# Driverless floor scrubber-dryer

**Who and why**
- Cleaning contractors in lobbies, shopping halls and stations lack night staff. They need a robot that washes and dries smooth floors by itself.
- Staff must also be able to ride and drive it by hand, to move it between areas.

**Goals**
- No wet floor left behind, in turns as well as on the straight.
- Safe near people, glass walls and the tops of stairs.
- Wear parts changed, and the dirty tank wiped out by hand, without tools.

**Targets**
- Scrubbed width: at least 650 mm in one pass
- Clean water: at least 60 L; dirty water: at least 45 L
- Work on one charge: 4 h, on a 24 V system
- Speed in open areas: at least 1 m/s
- Ramps: 8%, with full tanks and a driver
- Driver: 900 N, standing anywhere that he can stand
- Size when working by itself: no more than 1,600 mm long, 1,100 mm wide and 1,600 mm high
- Turns round in an aisle 2.2 m wide
- Mass without water: no more than 450 kg, for goods lifts

**Safety**
- Stops before it touches a person in its path. Protective functions to performance level d.
- Never drives over the edge of a stair.
- A machine with a flat battery can be pushed away.

**Environment**
- Indoors, on wet floors with detergent. Light floors must not be marked.

**Volume and cost**
- 300 a year.
- A middle-priced professional machine: cost matters, but not above reliability.
- Processes and suppliers are open.

**Design reasoning**

## Water left behind in a turn

The usual scrubber has its brushes ahead and its squeegee fixed to the chassis at the rear. I test that with a wheelbase of 840 mm and the front wheel steered by 45°. The front runs on a radius of 840/sin 45° = 1,188 mm and the rear axle on 840 mm, so their tracks lie 348 mm apart. A squeegee that still catches everything behind 650 mm of brushes would be 650 + 2 × 348 = 1,346 mm wide. The limit is 1,100 mm.

So brushes, drive wheel and squeegee become one head that swivels ±135° under the nose. With the head at 90° the machine turns about the middle of its rear axle. The brushes then wet a ring from 527 to 1,227 mm radius, and the rear blade wipes from 385 to 1,326 mm. Two driven rear wheels could steer too, but the head would still need its own swivel: three motors instead of two. The price of my layout is that the drive tyre runs on the wet strip.

One 650 mm disc ahead of a 250 mm wheel would reach at least 775 mm from the steering axis. Two 355 mm discs side by side keep the bumper's corners within 499 mm, and the lower body starts 505 mm behind the axis. The wall rollers sweep 509 mm, but pass below the body.

## Hanging and driving the head

The worst mass is 360 kg dry (an estimate), 125 kg of water and a 90 kg driver: 575 kg, or 5,640 N. An 8% ramp takes 451 N, and rolling at 2% takes 113 N. On a 125 mm radius that is 71 N m. An 800 W wheel motor with a 30:1 planetary hub gives 75 N m rated, 150 peak, and 84 rpm, which is 1.1 m/s.

I put half the watered weight, 2,400 N, on the drive wheel. Pushed sideways, its tyre slides at 0.7 × 2,400 = 1,680 N, 540 mm below the steering bearing. Over its 147.5 mm race this moment makes about 12 kN; the crossed roller bearing holds 76.8 kN static. The fork is 12 mm S355, and the wheel runs 70 mm inside the cheek that carries it. Beside that cheek's upper cable hole the stress is (1,680 × 440 + 2,400 × 70)/(162 × 12²/6) = 233 MPa, against 355. Fatigue there and at the welds has yet to be worked out.

Swivelling on the spot scrubs the tyre (0.7 × 2,400 N × 19 mm = 32 N m), the brushes (0.35 × 440 N × 0.30 m = 46 N m) and the blades (about 21 N m). The 99 N m exceed the 85 N m rating of the steering gear, but not its 170 N m peak, and a quarter turn takes 1.5 s. A 200 W servo does this through 50:1 planetary gears and a 57:15 chain.

The steering hub is hollow, 78 mm wide. The 44 mm suction hose runs down its middle, which leaves 17 mm all round for leads of up to 14 mm. The leads hang in free bows above, and the hose turns in a swivel cuff.

## Staying on an uneven floor

The deck hangs on four equal links of 160 mm, so it stays level. A 1,500 N screw actuator lifts its 350 N, and works through a slotted cup that leaves it 60 mm of float. At the foot of an 8% ramp the brushes' front edge, 422 mm ahead of the wheel, must rise 34 mm; I allow 40 up and 20 down. A 2.8 N/mm spring, pressed by 32 mm, adds 90 N. Each brush then needs about 0.35 × 220 N × 0.13 m = 10 N m of its motor's 15.

Three 40 N magnets hold each 22 N brush, and their heads drive it through pockets. The squeegee has its own links and actuator. At its lowest the sloping rod gives 1,500 × 80/229 = 523 N of lift, for about 120 N. Support wheels set the blades' bend at 4 mm. Open slots under two star knobs let the beam slip free when it strikes something.

## Water, battery and skin

Brushes take about 580 W, the blower 500, traction 245 and electronics 100: 1,425 W, or 5.7 kWh in 4 h. Lead-acid at 35 Wh/kg would weigh 163 kg and bring the machine to 463 kg, over the limit. A 60 kg lithium iron phosphate pack holds 25.6 V × 240 Ah = 6.1 kWh, low between the rear wheels.

The tanks are rotomoulded polyethylene, which suits 300 a year and closed shapes, and asks for even walls and generous radii. A blocked hose puts 17 kPa on the dirty tank, 3.9 kN on its 570 × 398 mm wall, so that tank has 8 mm walls with ribs. Frame, fork and deck are welded from laser-cut steel and sawn tube; the bearing's seat is milled after welding. Hands meet the steel side panels' edges at nose and tail. These would stay square under their paint, so they are rounded to 0.5 mm first. The big upper covers are 5 mm ABS, formed over one-sided tools and trimmed on a router; small strips are cut flat and bent hot. Rear wheel centres are sand cast. Only the lidar's pedestal and the column's cowl are injection moulded. Three moulds at this volume are a cost I have yet to justify.

## A driver behind, people in front

A fixed step would make the machine about 1,810 mm long, so the platform folds up against the rear and a gas strut bears most of its weight. A steering shaft from the console would have to find a way round the tanks, so the hand wheel steers by wire.

A safety scanner looks 700 mm beyond the bumper. At 1.1 m/s its 70 ms delay uses 77 mm; stopping in the rest needs 0.97 m/s², or 560 N at the tread. Down an 8% ramp the slope eats 451 N of that. The 109 N left would need 0.69 m from 0.5 m/s, with no room for a heavier machine, so a rated tilt sensor on the tank floor makes the safety relay hold the speed there to 0.3 m/s, which takes 0.26 m. The slope at which it cuts in is to be set by braking tests. With the field taken on the level, speed falls to 0.15 m/s, and a safety edge behind the soft bumper stops the machine. Down the ramp that stop would take 0.15²/(2 × 0.19) = 0.06 m, more than the 24 mm edge can give, so there the relay stops the machine as soon as the field is taken. These sums leave out the delays of relay, contactor and brake, and ask the wet tyre for a grip of about 560/2,400 = 0.23. Both must be measured before field and speeds are set. Floor sensors look 740 mm ahead of the drive wheel. Ultrasonic probes find glass.

Motors, actuators, bearings, brushes, battery, controllers, sensors, blower, pump and hoses are bought.

## Putting it together

The chassis is welded and coated, then takes the steering bearing, hub and chain. The head is built on a bench and bolted up under the hub, and the drive unit slides into the fork from below. Battery, rear wall and platform follow, then electronics, tanks and covers. Later, the electronics are reached through a rear door, and the tanks through a lid in the roof.

## Against the brief

- **Scrubbed width:** 715 mm over both discs, but a 5 mm gap between them relies on the bristles' splay; to be tested. If a stripe stays, the discs must move closer.
- **Drying in turns:** the geometry covers it; pick-up to be tested.
- **Water:** met, 70 L and 50 L at the level switches.
- **4 h at 24 V:** 4.3 h by the sum above; to be tested, with little left for an ageing pack. Once it has lost just over 7%, it misses the 4 h: it must be larger, unless the buyer wants 4 h only from new, which is still to be asked.
- **Speed:** met, 1.1 m/s.
- **Ramp:** torque not shown. With brushes and squeegee raised it takes 71 of 75 N m, too near on an estimated mass; a weighing and a pull test decide whether the motor must grow. Scrubbing uphill adds the blades' drag and draws on the peak torque. Grip of the wet front wheel is to be tested.
- **Size:** met, 1,451 × 980 × 1,417 mm with the platform up.
- **Aisle:** met, 1,337 + 509 = 1,846 mm.
- **Mass:** met by estimate, 360 kg.
- **Driver:** to be tested. At the tread's outer edge 900 N bends the 10 mm pivots to 192 MPa; at one end of that edge this can double, to 384 MPa. The 450 MPa of cold-worked stainless screws would be too little for a driver who steps on hard, so the pivots are shoulder screws of class 12.9 steel, which yields at about 1,080 MPa.
- **People:** missed in part. The scanner's plane is 500 mm up. Anything lower is left to cameras and other sensors without a safety rating, and the edge can't stop full speed in time. With the field taken on the level, the rated stop comes only on contact, at 0.15 m/s. The swinging head's sides rely on low speed. Scanner and safety relay are rated level d; the whole chain is to be validated. Low safety scanners on the head must stop drive and steering before contact, ahead and at the sides. Their room within the 505 mm swing, their sockets on the safety relay, and how near walls the machine can then clean, have to be worked out. With the tilt sensor a relay of eleven inputs would be one short, so this one has sixteen, and four are free for these scanners. No rated sensor finds people behind, so the machine doesn't reverse by itself: with the platform up, the relay stops it when the drive wheel turns backward, unless staff hold the release button. Past 90° of steering it would back up too. The computer keeps the head short of that, but the relay still needs a rated steering angle, whose sensor has to be worked out.
- **Stairs:** to be tested; the sensors' 740 mm exceed the 700 mm allowed for stopping. These sensors have no level d rating yet; rated ones must be found.
- **Flat battery:** a latching lever frees the brake; push force to be tested. Brushes left down add 0.35 × 440 = 154 N, and without power nothing steers the head: hand releases for lifts and steering aren't in the model yet.
- **Tool-free care:** met for brushes (magnets), blades (wing screws), and wall rollers and support wheels (fluted screws). Plain shoulder screws in these rollers would need a hex key; theirs have 28 mm heads for the fingers. A support wheel's 60 N drags on its screw with 0.2 × 60 N × 5 mm = 0.06 N m, far below the 1 N m or so that fingers give. Whether the wall rollers' screws stay tight is to be tested. Wiping the dirty tank isn't shown: its far corners lie about 530 mm from the mouth of the 184 mm hatch, which must grow or move if an arm can't reach them.
- **Floor marks:** grey tyres; to be tested.
- **Glass and wet floors:** finding glass, and keeping water out of bearings and electronics, are to be tested.
- **Cost:** not costed.

Some weak spots stay open. The deck neither pitches nor rolls, so the bristles take up slopes; if they leave dirt at a ramp's foot, it needs a pitch joint. The large side covers may give about 20 mm under a 100 N push, and need stiffeners behind them.

The model that follows doesn't have the low scanners, the rated steering angle, rated floor sensors or the hand releases for lifts and steering yet, and isn't released without them.

design.py (build123d, millimetres) builds the pieces and their assembly, and ends with product, the parts list, where each made piece names the folder of its shop programs. Its other words: bodies: what moves as one, the first standing still; joins: how the copies of a body hold; joints: a tree, each at 0 in the pose drawn; after: joints that move first; holds_by: the pair that keeps a setting, or hand, or load; flexible: thin and springy; stops: copies that meet at the end of a range; loops: pins that close a linkage; couples: gears, screws, belts and cables; rolls: how it runs on the floor; springs: their two ends; cables: drawn only; order: each copy with the way it comes from, and how far; show: about six seconds of the product at work; along: threaded on before the wire is fixed; in_place: wound, tied or threaded where it sits; carries: the load of its use; yearly: how many are made in a year; spec: the ratings, loads, sizes and flows of such a product; drives: what moves each axis; tools: tool points with their payload. Part 1 of 6:

FILE: design.py
"""Autonomous floor scrubber: a three-wheel chassis whose whole cleaning head swivels with the steered drive wheel.
x runs rearward, y to the machine's right, z up; the origin is on the floor under the rear axle."""

import math
from functools import cache

from build123d import *


def sin(degrees):
    return math.sin(math.radians(degrees))


def cos(degrees):
    return math.cos(math.radians(degrees))


def tan(degrees):
    return math.tan(math.radians(degrees))


SIDES = (-1, 1)  # left, right
UP, DOWN, FORWARD, REARWARD, LEFT, RIGHT = (0, 0, 1), (0, 0, -1), (-1, 0, 0), (1, 0, 0), (0, -1, 0), (0, 1, 0)
COVER_WASHER, M8_WASHER, END_WASHER = 1, 1.6, 5  # their thicknesses
CLEAR = {3: 3.4, 4: 4.5, 5: 5.5, 6: 6.6, 8: 9, 10: 11, 12: 13.5}  # clearance holes, ISO 273 medium
COVER_HOLE = 6.6  # for M5: formed covers stray, and grow with heat
EDGE_BREAK, JIG_HOLE = 0.3, CLEAR[8]  # the chamfer on cut edges that a hand meets, which the solids leave out, and the holes that hold a plate for it

# Body
HALF = 360  # half the width
FRONT_X, REAR_X = -1132, 168
CREASE_X, FACET = -825, 27  # where the nose's corners are cut off, and their angle
CORNER_R = 20
SKIRT_Z, SEAM_Z, WAIST_Z, BELT_Z = 525, 631, 778, 812
APRON_X, APRON_Z, SILL_Z, TAIL_Z = -335, 198, 102, 85  # the lower body's front edge, and its lower edge from front to rear
ARCH_R, ARCH_HALF, ARCH_Z = 168, 151, 152
RIDGE_X, RIDGE_Z = -182, 1197
ROOF_SLOPE, CONSOLE_SLOPE, NOSE_LEAN, SIDE_LEAN, REAR_LEAN = 12, 35, 13, 3, 2
NOSE_R, BLEND = 120, 30
ROOF_HALF, SHOULDER_DROP = 185, 58
WALL = 5  # formed and hot-bent ABS
PANEL = 2  # steel side panels
INSET = 6  # green covers stand this far inside the grey body
GAP, RIM_GAP = 4, 0.5  # between covers side by side, and under a rim
HOOD_CREASE = ((-803, BELT_Z), (-755, 1014))
FLANK_CREASE = ((CREASE_X + 2, HALF, SEAM_Z), (CREASE_X + 13, HALF, WAIST_Z))
BELT_LAP = 25  # the dark strips are bonded this far down behind the grey covers
NOTCH = ((-668, 815), (-620, 1043), (-290, 1096))  # the covers' cut-out round the flank
PANEL_DROP = 46  # height of the dark strip over the flank
RAKE_X, RAKE = -84, 24  # the flank's rear edge
SPLIT_X, SPLIT_LEAN = -310, 22  # the joint between hood and console
HOOD_TILT = 4
FASCIA_HALF = 186
LOUVRE_X, LOUVRE_Z, LOUVRE_L, LOUVRE_H, LOUVRE_DENT, LOUVRE_T = -606, 832, 200, 146, 6, 3
SLATS, SLAT_PITCH, SLAT_GAP, LOUVRE_WINDOW, LOUVRE_RAKE = 7, 21, 8, 135, 7
LID_FROM, LID_TO, LID_HALF, LID_R = -735, -195, 135, 25
ROOF = Pos(RIDGE_X, 0, RIDGE_Z) * Rot(0, -ROOF_SLOPE, 0)
CONSOLE = Pos(RIDGE_X, 0, RIDGE_Z) * Rot(0, CONSOLE_SLOPE, 0)
NOSE = Pos(FRONT_X + 3, 0, SEAM_Z) * Rot(0, NOSE_LEAN - 90, 0)
HOOD = Pos(NOTCH[0][0], 0, NOTCH[0][1]) * Rot(0, -HOOD_TILT, 0)
SONAR_X, SONAR_Z, SONAR_PITCH, SONAR_D = (-597, 16), 577, 24, 16
NOSE_SONAR_Y = 108  # two probes look ahead, for glass
LAMP_ALONG, LAMP_Z, LAMP_L, LAMP_H = 165, 572, 150, 14
SCREEN_AT, SCREEN_L, SCREEN_W = 255, 150, 236  # on the console's slope
KEY_AT, STOP_AT, NOSE_STOP_AT, BUTTON_HOLE = (178, -175), (345, -205), (272, 90), 22.3
RELEASE_AT = (345, 205)  # the button that backs the machine off after a protective stop
CAMERA_AT, CAMERA_Y, CAMERA_L, CAMERA_H, CAMERA_OUT = 75, 85, 90, 25, 4
CAMERA_DIP, SHELF_T, SHELF_HALF, SHELF_FROM = 40, 3, 152, 36  # with a 58 degree field they see the floor from 0.1 to 3.4 m ahead of the bumper
DOOR_X, DOOR_HALF, DOOR_TOP, DOOR_GAP = 151, 300, 936, 2  # the service door over the electronics, beside the hose well
DOOR_VENTS, BAFFLE_GAP, BAFFLE_H, BAFFLE_HALF = (678, 886), 15, 90, 208

# Chassis
FLOOR_Z, FLOOR_T, FLOOR_FROM, FLOOR_TO, FLOOR_HALF = 628, 5, -834, 160, 352
TUBE_W, TUBE_H, TUBE_R, TUBE_T, TAPPED_T = 40, 60, 3, 3, 5  # tubes that are tapped have the thicker wall
FRAME_HALF, RAIL_FROM, RAIL_TO = 274, -900, 70
FRAME_Z = FLOOR_Z - FLOOR_T - TUBE_H  # underside of the rails
POST_X, POST_Y, POST = -60, 120, 40
CROSS_X = (-700, -310, POST_X)
PLATE_T, PLATE_TO = 12, -680  # steering plate
PLATE_Z = FRAME_Z - PLATE_T
SIDE_T, SHEET = 8, 5
BAY_X, BAY_Z = APRON_X + PANEL + SHEET, 200  # the battery bay's front and floor
AXLE_TUBE_D, AXLE_TUBE_T = 40, 5
MAST_T, MAST_HALF, MAST_BEND, MAST_FROM = 5, 145, -55, -217
BRACKET_HALF, BRACKET_FOOT, BRACKET_TOP = 172, 535, 245
FLANK_POST_T, FLANK_POST_TOP, NOSE_CLEAT_AT, NOSE_CLEAT_Z = 8, 1040, 262, 690
FLANK_FIXINGS = ((-579, 1022, 2 * WALL), (-334, 1003, WALL))  # each post's front, and the height and depth of its cleat: on the top strip, and on the flank
RIM_POST_X, RIM_POST_TOP, RIM_PLAY = (-690, -130), 865, 2  # short posts stand behind the free lower corners of hood and console
PANEL_LUG_Z, PANEL_LUG, PANEL_LUG_SCREWS = 300, (48, 110), (33, 80)  # each side panel's tail is screwed to a lug: its reach and height, and the screws' reach and pitch
PANEL_STOP_X, PANEL_STOP_Z, PANEL_STOP_H, PANEL_PLAY = -175, 185, 40, 1  # a stop backs each side panel ahead of the wheel
BULKHEAD_T, BULKHEAD_H, SCUPPER_AT, SCUPPER_D = 4, 50, (-108, 298), 20  # what is spilt on the tank floor leaves at the sides, ahead of the electronics
BATTERY_X, BATTERY = -140, (350, 480, 270)

# Rear wheels
WHEEL_R, WHEEL_W, WHEEL_Y, RIM_R = 145, 68, 288, 123
WHEEL_BEARING = (25, 33.6, 52, 15)  # 6205: bore, inner ring, outside, width
HUB_FROM, HUB_TO, BEARING_GAP, HUB_R, WHEEL_RIBS = 8, 61, 18, 35, 5

# Steering
STEER_X, STEER_RANGE = -840, 135
SLEW_BORE, SLEW_D, SLEW_H, SLEW_TRACK, SLEW_INNER, SLEW_OUTER, SLEW_SINK = 90, 210, 25, 147.5, 112, 187, 8.6
SEAT_D, SEAT_DEPTH = SLEW_D + 0.1, 2  # the bearing's seat and pilot are milled after welding
SLEW_Z = PLATE_Z + SEAT_DEPTH - SLEW_H
HUB_FLANGE_D, HUB_FLANGE_T, HUB_BORE, HUB_TOP = 134, 20, 78, 586
SPROCKET_T, SPACER_T, FORK_T = 5, 6, 12
SPROCKET_Z = SLEW_Z - SPACER_T - SPROCKET_T
FLANGE_Z = SPROCKET_Z - HUB_FLANGE_T  # underside of the hub's flange
FORK_Z = FLANGE_Z - FORK_T  # underside of the fork's top
DOWEL_D, DOWEL_L = 6, 30  # ISO 2338; it clocks chain wheel and spacer on the hub
CHAIN_PITCH, CHAIN_ROLLER, CHAIN_LINKS, WHEEL_TEETH, PINION_TEETH = 9.525, 6.35, 76, 57, 15  # ISO 606 06B-1
MOTOR_PLATE_T, MOTOR_SQUARE, MOTOR_BOLTS, MOTOR_H, TENSION = 8, 90, 62, 215, 4
SHAFT_D, KEY_W, KEY_TOP = 20, 6, 12.8  # DIN 6885 key 6 x 6
ENCODER_D, ENCODER_H = 140, 16
STOP_R, STOP_D, FORK_NOSE = 165, 20, 25
GUARD, GUARD_HALF = (-1068, -727), 112
SCANNER_X, SCANNER, SCANNER_BASE, SCANNER_BOLTS = -1111, 80, 40, (28, 56)  # the safety scanner looks out over the head, 500 above the floor
CLIFF_X, CLIFF_Y, CLIFF_SPLAY, CLIFF_EAR, CLIFF_NECK = (-1092, 142), 150, 28, (18, 4), (-18, 16)  # four sensors look 45 degrees down, to 740 ahead of the drive wheel, 700 behind the axle and outside the rear tyres
LOOM_X, LOOM_Z, LOOM_R = -866, 845, 30  # the head's leads are tied here, and hang free down to the hub

# Fork and drive wheel
DRIVE_R, DRIVE_W, DRIVE_RIM_R = 125, 76, 103
DRIVE_NECK, DRIVE_FLANGE, DRIVE_BOLTS, RIM_BOLTS, RIM_PILOT, RIM_FACE = 110, 164, 140, 76, 50, -26
CHEEK_Y, CHEEK_T, CHEEK_FROM, CHEEK_TO = 64, 12, -948, -742
CHEEK_OUT = CHEEK_Y + CHEEK_T
LEVER_L, LEVER_W, LEVER_T, LEVER_REST, LEVER_SWING, LEVER_STOP_R, LEVER_STOP_D = 150, 14, 5, 20, 45, 43, 6  # the brake's hand release; with it thrown the machine can be pushed
CABLE_X, CABLE_Z, DRIVE_CABLE_Z = -872, 440, 300  # where cables pass the cheeks
BRACE_T, BRACE_H, LUG_T, LUG_Y, LUG_R = 6, 70, 6, 10.5, 13

# Lifts
LINK_L, LINK_W, LINK_T, PIN_D, BUSH_D = 160, 28, 8, 10, 12
LINK_Y = CHEEK_OUT + 1.5
TIE_D, TIE_T, TIE_PITCH, TIE_VENT = 25, 2.5, 76, 4  # two tubes weld the deck's lower links into one frame, which takes the side loads; the lift passes between them
WEB_L, WEB_SHEET, WEB_RELIEF = 100, 3, 12  # a flat web does so for each pair of the squeegee's links, and twists as the blades follow the floor
DECK_PIVOT_X, DECK_PIVOT_Z = -930, (250, 340)
TRAIL_PIVOT_X, TRAIL_PIVOT_Z = -760, (200, 290)
LIFT_X, LIFT_TOP, LIFT_FOOT = -1010, 458, 223
RAM_FROM, RAM_TO, RAM_BOSS = (-815, 405), (TRAIL_PIVOT_X + LINK_L, 325), 27  # the squeegee's actuator
RAM_Y = -CHEEK_OUT - RAM_BOSS - 10
RAM_SHUT, RAM_EYE, RAM_MOTOR, ROD_TIP, ROD_SLOT = 105, 19, 38, 11, 16  # shut, an actuator is RAM_SHUT longer than its stroke
DECK_STROKE, DECK_RISE, DECK_RAISED = 100, 30, 40  # what the stroke leaves over makes up for worn bristles
DECK_FLOAT, DECK_PRESS = 60, 20  # at work the deck follows the floor 20 down and 40 up
SQUEEGEE_STROKE, SQUEEGEE_PULL, SQUEEGEE_SLACK = 75, 25, 6
DECK_SPRING = {"wire": 2.7, "outer": 25, "active_coils": 15, "free_length": 130, "fitted_length": 118}  # 2.8 N/mm: at DECK_PRESS it brings the deck's 350 N to 440 N
PLUNGER_FOOT, PLUNGER_FLOOR, PLUNGER_BORE = ROD_TIP + 5, 4, RAM_EYE + 2  # it rides in the cup, on the rod's pin, and seats the spring
SPRING_Z, CUP_D, CUP_BORE, CUP_FLOOR, CUP_TOP = LIFT_FOOT - PLUNGER_FOOT - DECK_SPRING["fitted_length"], 33, 27, 4, LIFT_FOOT + 16

# Brush deck
BRUSH_X, BRUSH_Y, BRUSH_D, BRUSH_PLATE_D, BRISTLE_H, BRUSH_T = -1085, 180, 355, 335, 55, 30
BRUSH_Z = DECK_RAISED + BRISTLE_H + BRUSH_T  # top of the brush plates
BRUSH_PILOT, BRUSH_HUB_H, HUB_SEAT, GEARBOX_BOLTS = 40, 56, 15, 92
MAGNET_CIRCLE, MAGNET_D, MAGNET_H = 66, 20, 6  # three pot magnets hold and drive each brush
MOTOR_AXIS, MOTOR_END = 80, 185  # the brush motors, over the deck and behind their shafts
DECK_Z, DECK_T, DECK_R, DECK_TO, DECK_NOTCH = 201, 5, 165, -925, (-985, 100)
NOZZLE_X, MANIFOLD_X = BRUSH_X - 72, -1168
BUMPER_Z, BUMPER_R, BUMPER_EDGE, BUMPER_HOLE, BUMPER_DRAFT = 75, 188, 14, 100, 3
BUMPER_CREASE, BUMPER_SHOULDER, BUMPER_HEEL = 157, 10, 25  # above the crease its face leans in; its lower rear corners are round
BAND_R, BAND_T, BAND_Z, BAND_TO = 160, 4, 132, BRUSH_X + 20  # a steel band backs the bumper
EDGE_T, EDGE_Z, EDGE_H, EDGE_LEAD_Y = 24, 136, 30, 75  # the safety edge between the two
SHROUD_Z = DECK_Z + WALL
SHROUD_CORE, SHROUD_HALF, SHROUD_R, SHROUD_DRAFT = (-985, -900), 75, 266, 4
SHROUD_KNEE, SHROUD_TOP, SHROUD_CROWN, SHROUD_TO = 284, 446, 60, -795
SHROUD_OPENING = ((-1042, 40, 12), (-966, 100, 30), (-925, 135, 30), (-925, 290, 30))
SCOOP_X, SCOOP_Y, SCOOP_R = -1128, 322, 46
GRIP_AT, GRIP_L, GRIP_W = (-964, 205), 90, 22  # hand slots in the shroud

# Squeegee
BEAM_X, BEAM_R, BEAM_ANGLE = -1170, 658, 46  # centre, inner radius and half angle of the rear wall
LIP_X, LIP_R, LIP_ANGLE = -1267, 715, 40  # the front wall's channel side
BEAM_Z, BEAM_T, BEAM_FOOT, BEAM_WALL, BLADE_T, STRAP_T, STRAP_H, STRAP_Z = 66, 4, 24, 5, 3, 2, 30, 43
BEAM_SCREWS, LIP_SCREWS = (-43, -26, -9, 9, 26, 43), (-37, -24, -8, 8, 24, 37)
PORT_X, HOSE_D, PORT_H, PORT_T = -532, 38, 50, 1.5
KNOB_X, KNOB_Y, CARRIER_T, CARRIER_HALF = -545, 135, 5, 200
ROLLER_D, ROLLER_W, ROLLER_X, ROLLER_Y, ROLLER_BOSS, CASTOR_X = 70, 19, -706, 455, 12, -656  # the wall rollers stand 11 proud of the beam's corners
BLADE_BEND, CASTOR_STEP = 4, (16, 2)  # the support wheels let the blades bend so far; the next hole, along and up, sets another bend
CAMBER_Z, CAMBER_ARM, CAMBER_GAP = 98, 70, 5  # the carrier tilts on two clamp screws; one flat of the camber nuts moves the blades' tips by 0.6
BRIDGE_Z, BRIDGE_T, NUT_H = 112, 8, 6.8
END_ANGLE, END_T = 45.2, 3  # plates close the channel near its tips

# Column and lidar
COLUMN_LEAN, COLUMN_AT, COLUMN_H, HAND_Z, HAND_R, HAND_RIM = 38, 68, 144, 222, 146, 26
MAST_KNEE = (ROOF * Pos(MAST_BEND, 0, -WALL)).position
COLUMN = Pos(MAST_KNEE) * Rot(0, COLUMN_LEAN, 0) * Pos(COLUMN_AT, 0, 0)
COLUMN_BEARING = (17, 22.8, 35, 10)  # 6003
COLUMN_D, COLUMN_FLANGE, COLUMN_BOLTS, COLUMN_PILOT, COLUMN_SEAT, COLUMN_END, COLUMN_KEY_Z = 46, 76, 61, 44, 20, 188, 168
COLUMN_FLANGE_T, DRAG_GAP, DRAG_T = 10, 7, 8  # a felt ring drags on the hand wheel with about 0.5 N m
LIDAR_X, LIDAR_Z, LIDAR_D, LIDAR_H, LIDAR_WINDOW = -252, 1222, 104, 85, (20, 68)
COWL_TOP, COWL_W, MOULD_WALL, MOULD_DRAFT, ARM_T, BEACON_D = 1328, 72, 3.5, 0.6, 18, 58
MOULD_R, SHUT_OFF = 2, 3  # the pedestal's inside corners, and the lean of the cowl's foot, where the mould's halves shut on each other

# Tanks and water
TANK_HALF, TANK_R, TANK_WALL, GROOVE, GROOVE_HALF = 285, 30, 6, 6, 19
RECOVERY_WALL, RIB, RIB_HALF = 8, 14, 10  # grooves stiffen the recovery tank's walls and floor: 9 MPa with the hose blocked
REAR_RIBS, SIDE_RIBS, FLOOR_RIBS, GUTTER = (-195, -55, 55, 195), (760, 890), (-125, 125), 48  # the floor's ribs end at a gutter that leads to the drain
NICHE, NICHE_HALF = 30, 45  # in its front, where the head's leads wind round the suction hose
TANK_PLAY, TANK_STOP = 4, (8, 60, 50)  # three gaps take the mouldings' 1% and their growth with warm water
WEBBING_T, WEBBING_W = 1.5, 25
RECOVERY, RECOVERY_TOP, RECOVERY_STRAP = (-818, -496), 1026, -760
CLEAN, CLEAN_TOP, CLEAN_STRAP, CLEAN_BAY = (RECOVERY[1] + TANK_PLAY, -88), 1068, -190, (-298, -122)
HATCH_X, HATCH_D, FILLER_X, FILLER_D, NECK_H = -632, 200, -414, 85, 26
INLET_Z, VACUUM_Y, DRAIN_X, DRAIN_Y, OUTLET_X, OUTLET_Y = 986, -205, -630, -185, -410, -40
FEED_Y, LOW_LEVEL = -200, 685  # where the clean water comes up through the floor, and its level switch
FILL_LEVEL, SWITCH_Y = 1015, -215  # 70 L: the full switch sounds the beacon here
OVERFLOW_AT, OVERFLOW_D, OVERFLOW_T, OVERFLOW_Z = (-375, 60), 40, 3, 1052  # 77 L: a standpipe lets up to 28 L/min more fall under the machine, before the water reaches the neck's mouth
FULL_LEVEL = 955  # 50 L: the switch stops the blower here, 15 under the inlet's lip and before the float shuts
FLOAT_X, FLOAT_D, FLOAT_SEAT, FLOAT_RISE, BALL_D, DUCT_Z = -576, 84, 10, 60, 60, 1060
FOAM_T, FOAM_GAP, SPIGOT_T = 10, 7, 5  # all gaskets are foam, squeezed by 30%
BLOWER_X, BLOWER_Z, BLOWER_T, BLOWER_D, BLOWER_BOLTS, STAND_X = -398, 950, 5, 144, 120, -482
EXHAUST_AT, EXHAUST_DROP = (-333, -156), (-368, -160)  # the blower's outlet, and where its hose goes down through the floor
PUMP_X, VALVE_X, WET_Y = -905, -900, 165
DUMP_X, DUMP_Y, DUMP_Z, DUMP_D = 142, -262, 900, 50  # the drain hose's hand valve stands in an open well at the rear, with its mouth above FULL_LEVEL
DUMP_CLIP = 0.8, 32, 42  # strip, back and mouth of its clip
WAY_Y, WAY_Z, WAY_EDGE, WAY_SILL = -307, 420, -334, 375  # the hose's way behind the left panel, and the edges of the slot that it is drawn out of
WELL_X, WELL_Y, WELL_T, WELL_TOP, WELL_ROOM = 100, -199, 3, 970, 50  # fingers have 20 ahead of the hose, and 26 or more beside it

# Platform
STEP_X, STEP_Z, STEP_T, STEP_FACE, STEP_HALF, STEP_TOP, STEP_TAIL, STEP_EDGE, STEP_STOP = 143, 215, 4, 113, 271, 598, 65, 20, 52
STEP_RETURN = 45  # flanges across both ends of the tread
STEP_TOE, STEP_RELIEF = 30, (8, 15, 5)  # the tread stiffens the side flanges past the pivots, and ends in a round relief: depth, length and radius
STEP_PIN_L = 10  # the strut's lug passes the stop's end
STRUT_FROM, STRUT_TO, STRUT_SHOULDER = (88, 499), (102, 178), 12  # a gas strut bears most of the platform's weight, and lets it down gently
STRUT_L, STRUT_STROKE, STRUT_D, STRUT_ROD, STRUT_EYE, STRUT_NECK = 325, 120, 18, 8, 10, 20
STRUT_Y = FRAME_HALF - RAM_BOSS - STRUT_SHOULDER / 2
MAGNET_Z, PEDAL_Y, PEDAL_Z, MAT_T, STEP_BOSS, STEP_SENSOR_Y = 540, 130, 350, 4, 12, 35
CHARGE_Y, CHARGE_Z, CHARGE_D, CHARGE_PLUG = 110, 530, 32, (-5, 35)  # the charging socket, and its plug on the battery
ISOLATOR_Y, ISOLATOR_Z, ISOLATOR_D, ISOLATOR_PIP, ISOLATOR_PITCH = -110, 519, 50, 30, 24  # the battery's main switch is at hand when the platform is folded down

# Electronics
TRAY_X, TRAY_HALF, TRAY_Z, TRAY_DEEP = POST_X + POST / 2, 290, (640, 950), 80
BOARD_AT, BOARD, BOARD_T, STANDOFF_H = (8, 865), (160, 110), 1.6, 10
BOARD_HOLES = [(u * (BOARD[0] / 2 - 5), v * (BOARD[1] / 2 - 5)) for u in (-1, 0, 1) for v in SIDES]
UNITS = {  # y, z, width, height, depth, and the sockets in rows from the bottom, each from left to right
    "Computer": (-213, 865, 150, 110, 55, (("Left camera", "Right camera", "Front lidar", "Lidar", "Screen", "Status", "12 V", "CAN"),)),
    "Converter": (-105, 865, 58, 110, 35, (("24 V",), ("12 V",))),
    "Steering drive": (138, 865, 90, 110, 40, (("CAN out", "CAN in", "Power"), ("Encoder", "Motor"))),
    "Safety relay": (238, 865, 100, 110, 50, (("Speed", "Foot switch", "Power", "Coil", "Platform"), ("Left front cliff", "Left rear cliff", "Right rear cliff", "Right front cliff", "Edge"), ("Status", "Console stop", "Release", "Scanner", "Nose stop"))),
    "Brush controller": (-208, 725, 160, 110, 50, (("Blower", "Left brush", "CAN out", "Right brush", "Minus", "Plus", "CAN in"),)),
    "Traction controller": (-49, 725, 150, 110, 55, (("CAN out", "Motor", "CAN in", "Minus", "Plus", "Speed"),)),
    "Fuse block": (115, 725, 170, 110, 50, (("Brush plus", "Brush minus", "To contactor", "From contactor", "Key", "Relay"), ("Converter", "Traction plus", "Traction minus", "Board", "Steering"))),
    "Contactor": (246, 725, 84, 110, 60, (("Out", "In"), ("Coil",))),
}
PLUG_ROWS = (  # the main board's sockets, from left to right: lower row, upper row
    ("Left sonars", "Clean level", "Pedal", "Water valve", "Pump", "Squeegee lift", "Deck lift", "Supply"),
    ("Computer bus", "Left lamp", "Beacon", "Hand wheel", "Right lamp", "Drive bus", "Right sonars", "Dirty level"),
)
PLUGS = {name: (19 * (k - (len(row) - 1) / 2), v) for row, v in zip(PLUG_ROWS, (-40, 40)) for k, name in enumerate(row)}
LEAD_X, LEAD_Y = 4, 168  # where the battery's leads come up through the floor, into the fuse block's underside
DROP_X, DROP_Y, PEDAL_LEAD = 72, 296, (88, 62)  # where other cables go down through it
STAY_YS, STAY_W = (WELL_Y + 29, DOOR_HALF - 12), 30
VENT_Y = sum(STAY_YS) / 2


# Shapes that many pieces share


def spot(point, way):
    """A place whose z axis points that way."""
    return Location(Plane(point, z_dir=way))


def ring_of(place, diameter, count, start=0):
    return [place * Rot(0, 0, start + 360 * k / count) * Pos(diameter / 2, 0) for k in range(count)]


def side_view(y):
    """Sketch plane (x, z) at y; it extrudes toward -y."""
    return Plane.XZ.offset(-y)


def outline(points, plane=Plane.XY):
    """A face through corners (u, v) or (u, v, radius)."""
    with BuildSketch(plane) as sketch:
        Polygon(*[p[:2] for p in points], align=None)
        for u, v, radius in (p for p in points if len(p) > 2):
            fillet(sketch.vertices().sort_by_distance((u, v))[0], radius)
    return sketch.sketch


def oblong(u0, u1, v0, v1, radius=0):
    return [(u, v, radius) if radius else (u, v) for u, v in ((u0, v0), (u1, v0), (u1, v1), (u0, v1))]


def both_sides(points):
    """The corners of one half, followed by their mirror image."""
    return [*points, *[(p[0], -p[1], *p[2:]) for p in reversed(points)]]


def shifted(points, by):
    """The same run of corners, moved to its left; radii follow."""
    ways = [(Vector(*b[:2]) - Vector(*a[:2])).normalized() for a, b in zip(points, points[1:])]
    moved = []
    for p, a, b in zip(points, ways[:1] + ways, ways + ways[-1:]):
        q = Vector(*p[:2]) + Vector(0, 0, 1).cross(a + b) * (by / (1 + a.dot(b)))
        moved.append((q.X, q.Y, *[radius - by * math.copysign(1, a.cross(b).Z) for radius in p[2:]]))
    return moved


def folded(points, thickness, plane=Plane.XY):
    """The section of a bent sheet: one face runs through the corners, and the metal lies to its left."""
    return outline([*points, *reversed(shifted(points, thickness))], plane)


def turned(points):
    """A body of revolution about z, from corners (r, z) or (r, z, radius)."""
    with BuildPart() as part:
        revolve(outline(points, Plane.XZ), Axis.Z)
    return part.part


def rod(diameter, z0, z1, places=(Location(),), mode=Mode.ADD):
    """Adds a cylinder from z0 to z1 at each place to the piece being built."""
    with Locations(*[place * Pos(0, 0, (z0 + z1) / 2) for place in places]):
        Cylinder(diameter / 2, abs(z1 - z0), mode=mode)


def bore(diameter, z0, z1, places=(Location(),)):
    rod(diameter, z0, z1, places, Mode.SUBTRACT)


def block(x0, x1, y0, y1, z0, z1, mode=Mode.ADD):
    with Locations(((x0 + x1) / 2, (y0 + y1) / 2, (z0 + z1) / 2)):
        Box(abs(x1 - x0), abs(y1 - y0), abs(z1 - z0), mode=mode)


def holes(name, tapped=False, place=Location(), size=None):
    """Cuts the holes for a set of screws from the piece being built, which will stand at place."""
    _, d, length, places = SCREWS[name]
    bore(d if tapped else size or CLEAR[d], 2, -length - 2, [place.inverse() * p for p in places])


def slot(place, length, width, depth):
    with BuildSketch(Plane(place)) as sketch:
        SlotOverall(length, width)
    extrude(sketch.sketch, amount=depth, both=True, mode=Mode.SUBTRACT)


def nose_x(z):
    return NOSE.position.X + (z - SEAM_Z) * tan(NOSE_LEAN)


def roof_z(x):
    return RIDGE_Z + (x - RIDGE_X) * tan(ROOF_SLOPE)


def flank_y(z):
    return HALF - max(z - WAIST_Z, 0) * tan(SIDE_LEAN)


def rake_x(z):
    return RAKE_X - (z - SEAM_Z) * tan(RAKE)


def crease_x(z):
    (x0, _, z0), (x1, _, z1) = FLANK_CREASE
    return x0 + (z - z0) * (x1 - x0) / (z1 - z0)


def split_x(z):
    return SPLIT_X - (z - notch_z(SPLIT_X)) * tan(SPLIT_LEAN)


def notch_z(x):
    (x0, z0), (x1, z1) = NOTCH[1:]
    return z0 + (x - x0) * (z1 - z0) / (x1 - x0)


def notch_x(z):
    (x0, z0), (x1, z1) = NOTCH[:2]
    return x0 + (z - z0) * (x1 - x0) / (z1 - z0)


def pitch_radius(teeth):
    return CHAIN_PITCH / 2 / sin(180 / teeth)


def chain_layout():
    """Centre distance, slant of the runs, and pitches in one run and round the pinion."""
    centres = CHAIN_LINKS * CHAIN_PITCH / 4
    for _ in range(20):
        slant = math.degrees(math.asin((pitch_radius(WHEEL_TEETH) - pitch_radius(PINION_TEETH)) / centres))
        wrap = PINION_TEETH * (0.5 - slant / 180)
        run = (CHAIN_LINKS - wrap - WHEEL_TEETH * (0.5 + slant / 180)) / 2
        centres = run * CHAIN_PITCH / cos(slant)
    return centres, slant, run, wrap


# Places
FLIP = Rot(180, 0, 0)
CENTRES, CHAIN_SLANT, CHAIN_RUN, CHAIN_WRAP = chain_layout()
MOTOR_X = STEER_X - CENTRES
STEERING = Pos(STEER_X, 0, 0)
CHAIN = Pos(STEER_X, 0, SPROCKET_Z + SPROCKET_T / 2) * Rot(0, 0, 180)
PINION = CHAIN * Pos(CENTRES, 0) * Rot(0, 0, 90 - CHAIN_SLANT + CHAIN_RUN * 360 / PINION_TEETH)
STEERING_MOTOR = Pos(MOTOR_X, 0, PLATE_Z)
STACK = ring_of(STEERING * FLIP, SLEW_INNER, 12, 15)  # every third screw holds the hub before the fork comes, and its head clocks the fork
DOWEL = STEERING * Pos(SLEW_INNER / 2, 0, FLANGE_Z)
READER = Pos(STEER_X, -ENCODER_D / 2 - 1, FRAME_Z)
STOP_ANGLE = STEER_RANGE + 1 + math.degrees(math.asin((FORK_NOSE + STOP_D / 2) / STOP_R))
STOP_POSTS = [Pos(STEER_X - STOP_R * cos(STOP_ANGLE), s * STOP_R * sin(STOP_ANGLE), PLATE_Z) for s in SIDES]
WHEELS = [spot((0, s * WHEEL_Y, WHEEL_R), (0, s, 0)) for s in SIDES]
WHEEL_BEARINGS = [w * Pos(0, 0, HUB_FROM + k * (WHEEL_BEARING[3] + BEARING_GAP)) for w in WHEELS for k in (0, 1)]
HUB_END = HUB_FROM + 2 * WHEEL_BEARING[3] + BEARING_GAP
DRIVE = Pos(STEER_X, 0, DRIVE_R) * Rot(-90, 0, 0)  # z along the axle, toward the motor
LEVER = Rot(0, 0, LEVER_REST - 90)  # on the drive unit; x runs along the lever
BRUSHES = [Pos(BRUSH_X, s * BRUSH_Y, 0) for s in SIDES]
MAGNETS = ring_of(FLIP, MAGNET_CIRCLE, 3, 60)  # under a brush hub
LINKS = [(x + way * LINK_L / 2, s, z) for x, way, heights in ((DECK_PIVOT_X, -1, DECK_PIVOT_Z), (TRAIL_PIVOT_X, 1, TRAIL_PIVOT_Z)) for z in heights for s in SIDES]
PIVOTS = [spot((x + end * LINK_L / 2, s * CHEEK_OUT, z), (0, s, 0)) for x, s, z in LINKS for end in (-1, 1)]
LINK_TUBES = [Location(Plane((LINKS[0][0] + s * TIE_PITCH / 2, 0, DECK_PIVOT_Z[0]), UP, RIGHT)) for s in SIDES]
LINK_WEBS = [Pos(TRAIL_PIVOT_X + LINK_L / 2, 0, z) for z in TRAIL_PIVOT_Z]
CAMBER_LUGS = [Pos(RAM_TO[0], s * (CHEEK_OUT + LUG_T / 2), CAMBER_Z) for s in SIDES]
CAMBER = Pos(RAM_TO[0] - CAMBER_ARM, 0, 0)
LIFT = Pos(LIFT_X, 0, LIFT_TOP) * Rot(0, 180, 0)
RAM_RUN = Vector(RAM_TO[0] - RAM_FROM[0], 0, RAM_TO[1] - RAM_FROM[1])
RAM = Pos(RAM_FROM[0], RAM_Y, RAM_FROM[1]) * Rot(0, math.degrees(math.atan2(RAM_RUN.X, RAM_RUN.Z)), 0) * Rot(0, 0, 180)
RAM_BOSSES = [spot((x, -CHEEK_OUT, z), LEFT) for x, z in (RAM_FROM, RAM_TO)]
CASTOR_Z = ROLLER_D / 2 + BLADE_BEND
ROLLERS = [Pos(ROLLER_X, s * ROLLER_Y, BEAM_Z + ROLLER_BOSS) for s in SIDES] + [spot((CASTOR_X, s * CARRIER_HALF, CASTOR_Z), (0, s, 0)) for s in SIDES]
KNOBS = [Pos(KNOB_X, s * KNOB_Y, BEAM_Z + CARRIER_T) for s in SIDES]
CLAMPED = BEAM_WALL + BLADE_T + STRAP_T
REAR_WINGS = [Pos(BEAM_X, 0, STRAP_Z) * Rot(0, 0, a) * spot((BEAM_R + CLAMPED, 0, 0), REARWARD) for a in BEAM_SCREWS]
FRONT_WINGS = [Pos(LIP_X, 0, STRAP_Z) * Rot(0, 0, a) * spot((LIP_R - CLAMPED, 0, 0), FORWARD) for a in LIP_SCREWS]
NOZZLES = [Pos(NOZZLE_X, s * BRUSH_Y, DECK_Z) for s in SIDES]
SHROUD_CLEATS = [Pos(-955, s * (SHROUD_HALF + SHROUD_R - WALL / cos(SHROUD_DRAFT) + WALL * tan(SHROUD_DRAFT)), DECK_Z) * Rot(0, 0, 90 * s) for s in SIDES]
CLEATS = [Pos(x, s * (HALF - WALL), FLOOR_Z + PANEL) * Rot(0, 0, 90 * s) for xs in ((-45, 65), (-145,)) for s in SIDES for x in xs]  # for the corners, then the flanks
CLEAT_SCREW, CLEAT_L, FLANK_CLEAT = 30, 50, (24, 34, 30)  # the small one's screw, leg and length
FLANK_POSTS = [Pos(x + FLANK_POST_T / 2, 0) * Rot(0, 0, 90 - 90 * s) for s in SIDES for x, _, _ in FLANK_FIXINGS]
RIM_POSTS = [Pos(x, 0) * Rot(0, 0, 90 - 90 * s) for s in SIDES for x in RIM_POST_X]
PANEL_LUGS = [Pos(REAR_X - PANEL, s * (FRAME_HALF + SIDE_T), PANEL_LUG_Z) * Rot(90 - 90 * s, 0, 0) for s in SIDES]
PANEL_STOPS = [Pos(PANEL_STOP_X, s * (FRAME_HALF + SIDE_T), PANEL_STOP_Z) * Rot(90 - 90 * s, 0, 0) for s in SIDES]
TAIL_SCREWS = [place * spot((PANEL, PANEL_LUG_SCREWS[0], k * PANEL_LUG_SCREWS[1] / 2), REARWARD) for place in PANEL_LUGS for k in (-1, 1)]
FLANK_CLEATS = [Location(Plane((x, s * (flank_y(z) - depth / cos(SIDE_LEAN)), z), (0, s * cos(SIDE_LEAN), sin(SIDE_LEAN)), FORWARD)) for s in SIDES for x, z, depth in FLANK_FIXINGS]
NOSE_CLEATS = [Pos(crease_x(NOSE_CLEAT_Z + FLANK_CLEAT[1]), s * HALF, NOSE_CLEAT_Z) * Rot(0, 0, s * (90 + FACET)) * Pos(-WALL, s * NOSE_CLEAT_AT) for s in SIDES]
NOSE_LUGS = [Pos(0, 0, NOSE_CLEAT_Z - SHEET / 2) * Rot(90 - 90 * s, 0, 0) for s in SIDES]
FLANK_RAIL_X, FLANK_RAIL_L, FLANK_PITCH, INSERT_D = -550, 440, 185, 6  # each flank is screwed from below, and by cleats at its top and both ends
FLANK_RAILS = [Pos(FLANK_RAIL_X, s * (HALF - WALL), FLOOR_Z + PANEL) * Rot(0, 0, 90 * s) for s in SIDES]
FLANK_INSERTS = [rail * Pos(-CLEAT_SCREW, k * FLANK_PITCH) * FLIP for rail in FLANK_RAILS for k in (-1, 0, 1)]
SONARS = [spot((x + k * SONAR_PITCH / 2, s * HALF, SONAR_Z), (0, s, 0)) for s in SIDES for x in SONAR_X for k in (-1, 1)]
NOSE_SONARS = [spot((FRONT_X, s * NOSE_SONAR_Y, SONAR_Z + 3), FORWARD) for s in SIDES]
LAMPS = [Location(Plane((CREASE_X - LAMP_ALONG * cos(FACET), s * (HALF - LAMP_ALONG * sin(FACET)), LAMP_Z), (cos(FACET), s * sin(FACET), 0), (-sin(FACET), s * cos(FACET), 0))) for s in SIDES]
FLANKS = [Pos(0, s * HALF, WAIST_Z) * Rot(90 + s * SIDE_LEAN, 0, 0) for s in SIDES]  # x, and y up the leaning flank; z points to the left
CAMERA_TILT = CAMERA_DIP + NOSE_LEAN
CAMERAS = [NOSE * Pos(CAMERA_AT, s * CAMERA_Y, CAMERA_OUT) * Rot(0, -CAMERA_TILT, 0) * Rot(0, 0, 90) for s in SIDES]
CAMERA_WAYS = [oblong(CAMERA_AT - 9, CAMERA_AT + 29, s * CAMERA_Y - CAMERA_L / 2 - 1, s * CAMERA_Y + CAMERA_L / 2 + 1, 2) for s in SIDES]
SCREEN, KEY_SWITCH, RELEASE = CONSOLE * Pos(SCREEN_AT, 0), CONSOLE * Pos(*KEY_AT), CONSOLE * Pos(*RELEASE_AT)
STOPS = [CONSOLE * Pos(*STOP_AT), NOSE * Pos(*NOSE_STOP_AT)]
HINGES = [ROOF * Pos(u, LID_HALF + 1) for u in (LID_FROM + 110, LID_TO - 110)]
HINGE_AXIS, HINGE_LEAF, LID_OPENS = 5, 4, 100
TRAY = Location(Plane((TRAY_X + SHEET, 0, 0), RIGHT, REARWARD))  # x to the right, y up
MAIN_BOARD = TRAY * Pos(*BOARD_AT, STANDOFF_H)
STAY_AT = (DOOR_X - RIDGE_X + WALL * sin(CONSOLE_SLOPE)) / cos(CONSOLE_SLOPE)  # where the stays meet the console's slope
BLOWER = Pos(BLOWER_X, VACUUM_Y, BLOWER_Z) * FLIP
EXHAUST = Pos(*EXHAUST_AT, BLOWER_Z - 125) * FLIP  # its mouth
FLOAT = Pos(FLOAT_X, VACUUM_Y, RECOVERY_TOP)
NECKS = [Pos(HATCH_X, 0, RECOVERY_TOP), Pos(FILLER_X, 0, CLEAN_TOP)]
BOSSES = [spot((RECOVERY[0], 150, FULL_LEVEL), FORWARD), spot((OUTLET_X, OUTLET_Y, FLOOR_Z), DOWN), *[spot((CLEAN[1], SWITCH_Y, z), REARWARD) for z in (LOW_LEVEL, FILL_LEVEL)]]
BOSS_H, BOSS_THREAD, BOSS_PILOT = 12, 20, 28
TANK_STOPS = [Pos(RECOVERY[0] - TANK_PLAY - TANK_STOP[0], s * 200, FLOOR_Z) for s in SIDES]
DRAIN = spot((DRAIN_X, DRAIN_Y, FLOOR_Z), DOWN)
OVERFLOW = spot((*OVERFLOW_AT, FLOOR_Z), DOWN)
PUMP, VALVE = Pos(PUMP_X, -WET_Y, FRAME_Z), Pos(VALVE_X, WET_Y, FRAME_Z)
DUMP = Location(Plane((DUMP_X, DUMP_Y, DUMP_Z), RIGHT, DOWN))  # x to the right, y rearward, z toward the hose
STEP_PIVOTS = [spot((STEP_X, s * FRAME_HALF, STEP_Z), (0, -s, 0)) for s in SIDES]
STEP_STOPS = [spot((STEP_X - STEP_STOP, s * FRAME_HALF, STEP_Z + STEP_EDGE + STOP_D / 2), (0, -s, 0)) for s in SIDES]
STRUT_RUN = Vector(*STRUT_TO) - Vector(*STRUT_FROM)
STRUT = Pos(STRUT_FROM[0], STRUT_Y, STRUT_FROM[1]) * Rot(0, math.degrees(math.atan2(STRUT_RUN.X, STRUT_RUN.Y)), 0)
STRUT_PIN = STRUT * Pos(0, 0, STRUT_RUN.length)
STRUT_SEATS = [spot((x, FRAME_HALF - RAM_BOSS, z), LEFT) for x, z in (STRUT_FROM, STRUT_TO)]  # on the boss, and on the lug
FOOT_SWITCH, PEDAL = (Location(Plane((STEP_FACE, s * PEDAL_Y, PEDAL_Z), UP, FORWARD)) for s in SIDES)
STEP_SENSOR = spot((RAIL_TO + PANEL, STEP_SENSOR_Y, MAGNET_Z), REARWARD)
EDGE_LEAD = spot((BRUSH_X - BAND_R, EDGE_LEAD_Y, EDGE_Z + EDGE_H / 2), REARWARD)
CLIFFS = [Location(Plane((x, s * CLIFF_Y, z), (way * cos(CLIFF_SPLAY), s * sin(CLIFF_SPLAY), 0), DOWN)) for x, way, z in zip(CLIFF_X, SIDES, (PLATE_Z, FLOOR_Z - FLOOR_T)) for s in SIDES]
CLIFF_NECKS = [place * Pos(CLIFF_NECK[0], 0) * FLIP for place in CLIFFS]
FRONT_LIDAR = Pos(SCANNER_X, 0, PLATE_Z)
TILT = Pos(102, 0, FLOOR_Z)  # the tilt sensor stands on the tank floor, behind the electronics
TILT_GLANDS = [spot((-32, s * 14, 18), FORWARD) for s in SIDES]  # to the platform sensor, and to the safety relay
SCANNER_SOCKETS = [spot((12, s * (SCANNER / 2 + 6), -SCANNER_BASE + 12), (0, s, 0)) for s in SIDES]  # data, and the safety outputs
LOOM_POSTS = [Pos(LOOM_X, s * (FRAME_HALF - TUBE_W / 2), LOOM_Z) for s in SIDES]
BEACON = Pos(LIDAR_X + 6, 0, COWL_TOP)
BEACON_NUT = BEACON * Pos(0, 0, -MOULD_WALL - 0.05) * FLIP
COWL_X = LIDAR_X + LIDAR_D / 2 + 3  # its front, at the lidar's foot
BEACON_WAY = spot((COWL_X, 0, LIDAR_Z - 15), REARWARD)
COWL_RISE = COLUMN_H + 4.5  # the cone's top, along the column
COWL_HOLES = (  # half of each lies in each half of the cowl: diameter, and its mouth
    (COLUMN_D + 2, COLUMN * Pos(0, 0, COWL_RISE + 1)),
    (CLEAR[6], BEACON),  # for the beacon's stud
    (16, BEACON * Pos(0, 0, -ARM_T) * FLIP),  # for its nut and the socket spanner
    (8, BEACON * Pos(20, 0)),  # for its cable
    (12, BEACON_WAY * FLIP),  # where the cable comes from the pedestal
)
SENSOR_SET = spot((COLUMN_FLANGE / 2 - 0.55, 0, 4), REARWARD)
LIDAR_WAY = ROOF * Pos(-92, 0)
GROMMETS = {  # hole, wall, and places
    "Large grommet": (40, FLOOR_T, [Pos(LEAD_X, LEAD_Y, FLOOR_Z), *[post * spot((0, s * SHEET / 2, 0), (0, s, 0)) for s, post in zip(SIDES, LOOM_POSTS)]]),
    "Grommet": (24, FLOOR_T, [*[Pos(x, s * y, FLOOR_Z) for x, y in ((DROP_X, DROP_Y), PEDAL_LEAD) for s in SIDES], Pos(OUTLET_X, FEED_Y, FLOOR_Z), Pos(LEAD_X, -LEAD_Y, FLOOR_Z)]),
    "Hose grommet": (62, SHEET, [spot((BAY_X - SHEET, WAY_Y - 8, WAY_Z), FORWARD), Pos(*EXHAUST_DROP, FLOOR_Z)]),
    "Deck grommet": (14, DECK_T, [Pos(MANIFOLD_X - 4, EDGE_LEAD_Y, DECK_Z)]),
    "Float grommet": (FLOAT_D + 6, RECOVERY_WALL, [FLOAT]),
    "Nose grommet": (16, PLATE_T, [Pos(SCANNER_X + 12, s * 75, FRAME_Z) for s in SIDES]),
    "Mast grommet": (24, WALL + MAST_T, [LIDAR_WAY]),
    "Cheek grommet": (44, CHEEK_T, [*[spot((CABLE_X, s * CHEEK_OUT, CABLE_Z), (0, s, 0)) for s in SIDES], spot((STEER_X, CHEEK_OUT, DRIVE_CABLE_Z), RIGHT)]),
}
CATCH, CHARGE = spot((RAIL_TO + PANEL, 0, MAGNET_Z), REARWARD), spot((RAIL_TO + PANEL, CHARGE_Y, CHARGE_Z), REARWARD)
ISOLATOR = Location(Plane((RAIL_TO + PANEL, ISOLATOR_Y, ISOLATOR_Z), UP, REARWARD))


def cable_holes(*names):
    for hole, wall, places in (GROMMETS[name] for name in names):
        bore(hole, 1, -wall - 1, places)


def corners(place, length, width, z=0):
    return [place * Pos(u * length / 2, v * width / 2, z) for u in SIDES for v in SIDES]


UNIT_BASE = 5.5  # the units' screws end short of the posts behind the tray
# All screws of head, wheels, steering and platform that take a tool, and the brush magnets, are set with medium thread-locker; it is not drawn
SCREWS = {  # standard, thread, length, and where the heads bear
    "Bearing screw": ("ISO4762", 8, 30, ring_of(STEERING * Pos(0, 0, SLEW_Z + SLEW_SINK) * FLIP, SLEW_OUTER, 12, 15)),
    "Stack screw": ("ISO4762", 8, 50, [Pos(0, 0, FLANGE_Z) * place for place in STACK[::3]]),
    "Fork screw": ("ISO4762", 8, 60, [Pos(0, 0, FORK_Z) * place for k, place in enumerate(STACK) if k % 3]),
    "Motor screw": ("ISO4762", 6, 20, corners(STEERING_MOTOR * FLIP, MOTOR_BOLTS, MOTOR_BOLTS, MOTOR_PLATE_T)),
    "Tension screw": ("ISO4017", 8, 20, corners(STEERING_MOTOR * FLIP, 44, 136, MOTOR_PLATE_T + M8_WASHER)),
    "Reader screw": ("ISO4762", 4, 25, [READER * Pos(s * 11, -38, ENCODER_H) for s in SIDES]),
    "Scanner screw": ("ISO4762", 4, 20, corners(FRONT_LIDAR * Pos(16, 0), *SCANNER_BOLTS, PLATE_T)),
    "Cliff screw": ("ISO4762", 4, 8, [place * Pos(0, s * CLIFF_EAR[0], CLIFF_EAR[1]) for place in CLIFFS for s in SIDES]),
    "Tilt screw": ("ISO4762", 4, 10, [TILT * Pos(0, s * 35, 5) for s in SIDES]),
    "Guard screw": ("ISO4762", 5, 12, [Pos(x, s * (GUARD_HALF + 18), PLATE_Z - PANEL) * FLIP for x in (GUARD[0] + 32, GUARD[1] - 30) for s in SIDES]),
    "Drive screw": ("ISO4762", 8, 25, ring_of(DRIVE * Pos(0, 0, CHEEK_OUT + 12), DRIVE_BOLTS, 8, 180)[:5]),
    "Rim screw": ("ISO4762", 8, 20, ring_of(DRIVE * Pos(0, 0, -DRIVE_W / 2) * FLIP, RIM_BOLTS, 6)),
    "Gearbox screw": ("ISO4762", 8, 20, [p for b in BRUSHES for p in ring_of(b * Pos(0, 0, DECK_Z - DECK_T) * FLIP, GEARBOX_BOLTS, 4, 45)]),
    "Camber clamp": ("ISO4017", 8, 20, [spot((RAM_TO[0], s * (CHEEK_OUT + LUG_T + M8_WASHER), CAMBER_Z), (0, s, 0)) for s in SIDES]),
    "Camber screw": ("ISO4017", 8, 70, [CAMBER * Pos(0, 0, BEAM_Z) * FLIP]),
    "Hub screw": ("ISO4762", 8, 20, [b * Pos(0, 0, BRUSH_Z + HUB_SEAT - END_WASHER) * FLIP for b in BRUSHES]),
    "Bumper screw": ("ISO4017", 5, 12, [Pos(x, s * y, SHROUD_Z + COVER_WASHER) for s in SIDES for x, y in ((-1110, 328), (-1140, 319), (-1205, 90))]),
    "Shroud screw": ("ISO4762", 5, 10, [c * Pos(-22, k * 15, -DECK_T) * FLIP for c in SHROUD_CLEATS for k in (-1, 1)]),
    "Manifold screw": ("ISO4762", 4, 25, [Pos(MANIFOLD_X, s * 40, DECK_Z + 18) for s in SIDES]),
    "Wheel bolt": ("ISO4017", 10, 25, [w * Pos(0, 0, HUB_END + 2.5) for w in WHEELS]),
    "Battery screw": ("ISO4017", 8, 16, corners(Pos(BATTERY_X - 20, 0, BAY_Z - SHEET) * FLIP, 220, 420)),
    "Wall screw": ("ISO7380", 5, 8, [spot((RAIL_TO + PANEL, s * 190, z), REARWARD) for s in SIDES for z in (BAY_Z - 24, FRAME_Z + 30)]),

    "Pedal screw": ("ISO7380", 5, 12, [place * Pos(s * 40, 0, -STEP_T) * FLIP for place in (PEDAL, FOOT_SWITCH) for s in SIDES]),
    "Dump screw": ("ISO4762", 5, 6, [spot((WELL_X + DUMP_CLIP[0], DUMP_Y + s * DUMP_CLIP[1] / 4, DUMP_Z - 15), REARWARD) for s in SIDES]),
    "Well screw": ("ISO7380", 5, 8, [Pos(WELL_X + 16, y, FLOOR_Z + WELL_T) for y in (DUMP_Y, WELL_Y - 20)]),
    "Pump screw": ("ISO4762", 5, 16, corners(PUMP, 70, 80, 5) + [VALVE * Pos(0, s * 28, 5) for s in SIDES]),
    "Strap screw": ("ISO4762", 5, 8, [Pos(x, s * (TANK_HALF + 15), FLOOR_Z + PANEL) for x in (RECOVERY_STRAP, CLEAN_STRAP) for s in SIDES]),
    "Blower screw": ("ISO4762", 5, 12, ring_of(BLOWER * Pos(0, 0, -BLOWER_T) * FLIP, BLOWER_BOLTS, 4, 45)),
    "Stand screw": ("ISO4762", 5, 12, [Pos(STAND_X + 34, VACUUM_Y + y, FLOOR_Z - FLOOR_T - COVER_WASHER) * FLIP for y in (-15, 60)]),
    "Tray screw": ("ISO7380", 5, 10, [TRAY * Pos(s * POST_Y, z) for s in SIDES for z in (TRAY_Z[0] + 21, TRAY_Z[1] - 21)]),
    "Unit screw": ("ISO4762", 4, 10, [p for y, z, w, h, _, _ in UNITS.values() for p in corners(TRAY * Pos(y, z), w - 14, h - 12, UNIT_BASE)]),
    "Board screw": ("ISO4762", 3, 6, [MAIN_BOARD * Pos(u, v, BOARD_T) for u, v in BOARD_HOLES]),
    "Stay screw": ("ISO4762", 5, 10, [Pos(DOOR_X - 28, y, FLOOR_Z + SHEET) for y in STAY_YS]),
    "Console screw": ("ISO7380", 5, 12, [CONSOLE * Pos(STAY_AT - 42, y, COVER_WASHER) for y in STAY_YS]),
    "Door screw": ("ISO7380", 5, 12, [spot((DOOR_X + WALL + COVER_WASHER, y, z), REARWARD) for y in STAY_YS for z in (FLOOR_Z + 40, DOOR_TOP - 30)]),
    "Screen screw": ("ISO7380", 4, 10, corners(SCREEN * Pos(0, 0, -WALL) * FLIP, SCREEN_L - 30, SCREEN_W + 20)),
    "Column screw": ("ISO4762", 5, 16, ring_of(COLUMN * Pos(0, 0, COLUMN_FLANGE_T), COLUMN_BOLTS, 4, 45)),
    "Hand wheel screw": ("ISO4762", 8, 20, [COLUMN * Pos(0, 0, COLUMN_END + 2 + END_WASHER)]),
    "Lidar screw": ("ISO4762", 5, 12, [Pos(LIDAR_X, s * 30, LIDAR_Z - MOULD_WALL) * FLIP for s in SIDES]),
    "Pedestal screw": ("ISO7380", 5, 16, corners(ROOF * Pos(-105, 0), 44, 146, MOULD_WALL + COVER_WASHER)),
    "Hood screw": ("ISO7380", 5, 12, [ROOF * Pos(LID_TO + 18, s * 90, COVER_WASHER) for s in SIDES] + [NOSE * Pos(BRACKET_TOP - 25, s * 130, COVER_WASHER) for s in SIDES]),
    "Camera screw": ("ISO7380", 4, 16, [NOSE * Pos(SHELF_FROM + 12, s * CAMERA_Y + k * (CAMERA_L / 2 + 10)) for s in SIDES for k in SIDES]),
    "Shelf screw": ("ISO7380", 4, 8, [c * spot((s * 22.5, CAMERA_H / 2 + SHELF_T, -19), RIGHT) for c in CAMERAS for s in SIDES]),
    "Panel screw": ("ISO7380", 5, 8, [p for s in SIDES for p in (*[spot((FRONT_X, s * y, FRAME_Z + 15), FORWARD) for y in (35, 145)], *[spot((APRON_X, s * 338, z), FORWARD) for z in (240, 340)])] + TAIL_SCREWS),
    "Lamp screw": ("ISO7380", 4, 8, [lamp * Pos(s * (LAMP_L / 2 + 10), 0) for lamp in LAMPS for s in SIDES]),
    "Cleat screw": ("ISO7380", 5, 10, [c * Pos(-CLEAT_SCREW, 0, PANEL) for c in CLEATS] + [c * Pos(-FLANK_CLEAT[0], 0, PANEL) for c in FLANK_CLEATS + NOSE_CLEATS]),
    "Flank screw": ("ISO7380", 5, 12, [place * Pos(0, 0, PANEL + FLOOR_T) for place in FLANK_INSERTS]),
    "Hinge screw": ("ISO7380", 4, 16, [p for s in SIDES for h in HINGES for p in (h * Pos(-15, s * 17, HINGE_LEAF), h * Pos(15, s * 17, HINGE_LEAF))]),
}


# The skin, from which the covers are cut


def facet(a, b, c, side):
    """The plane through three points of the right half, or their mirror image, moved in by the blend."""
    a, b, c = (Vector(x, side * y, z) for x, y, z in (a, b, c))
    normal = (b - a).cross(c - a).normalized()
    normal *= math.copysign(1, normal.Y * side)
    return Plane(a - normal * BLEND, z_dir=normal)


def blended(profile, facets, inset):
    """A side profile, cut by facets on both sides, with every edge blended; inset moves all faces in."""
    with BuildPart() as skin:
        extrude(outline(shifted(profile, BLEND), Plane.XZ), amount=HALF + BLEND, both=True)
        for points in facets:
            for side in SIDES:
                split(bisect_by=facet(*points, side), keep=Keep.BOTTOM)
        offset(amount=BLEND - inset, kind=Kind.ARC)
    return skin.part


@cache
def upper_skin(inset):
    low, back = SEAM_Z, REAR_X - INSET
    brow_z = (roof_z(nose_x(0))) / (1 - tan(ROOF_SLOPE) * tan(NOSE_LEAN))
    edge_z = (RIDGE_Z - (back + BELT_Z * tan(REAR_LEAN) - RIDGE_X) * tan(CONSOLE_SLOPE)) / (1 - tan(CONSOLE_SLOPE) * tan(REAR_LEAN))
    profile = [(back + (BELT_Z - z) * tan(REAR_LEAN), z) for z in (low, edge_z)] + [(RIDGE_X, RIDGE_Z), (nose_x(brow_z), brow_z, NOSE_R), (nose_x(low), low)]
    on_side = lambda x, z: (x, flank_y(z) - INSET, z)
    foot, head = (on_side(*p) for p in HOOD_CREASE)
    corner = (foot[0] - 100 * cos(FACET), foot[1] - 100 * sin(FACET), foot[2])
    shoulder = [on_side(x, roof_z(x) - SHOULDER_DROP) for x in (head[0], RIDGE_X)] + [(head[0], ROOF_HALF, roof_z(head[0]))]
    return blended(profile, [(foot, head, on_side(0, BELT_Z)), (foot, head, corner), shoulder], inset)
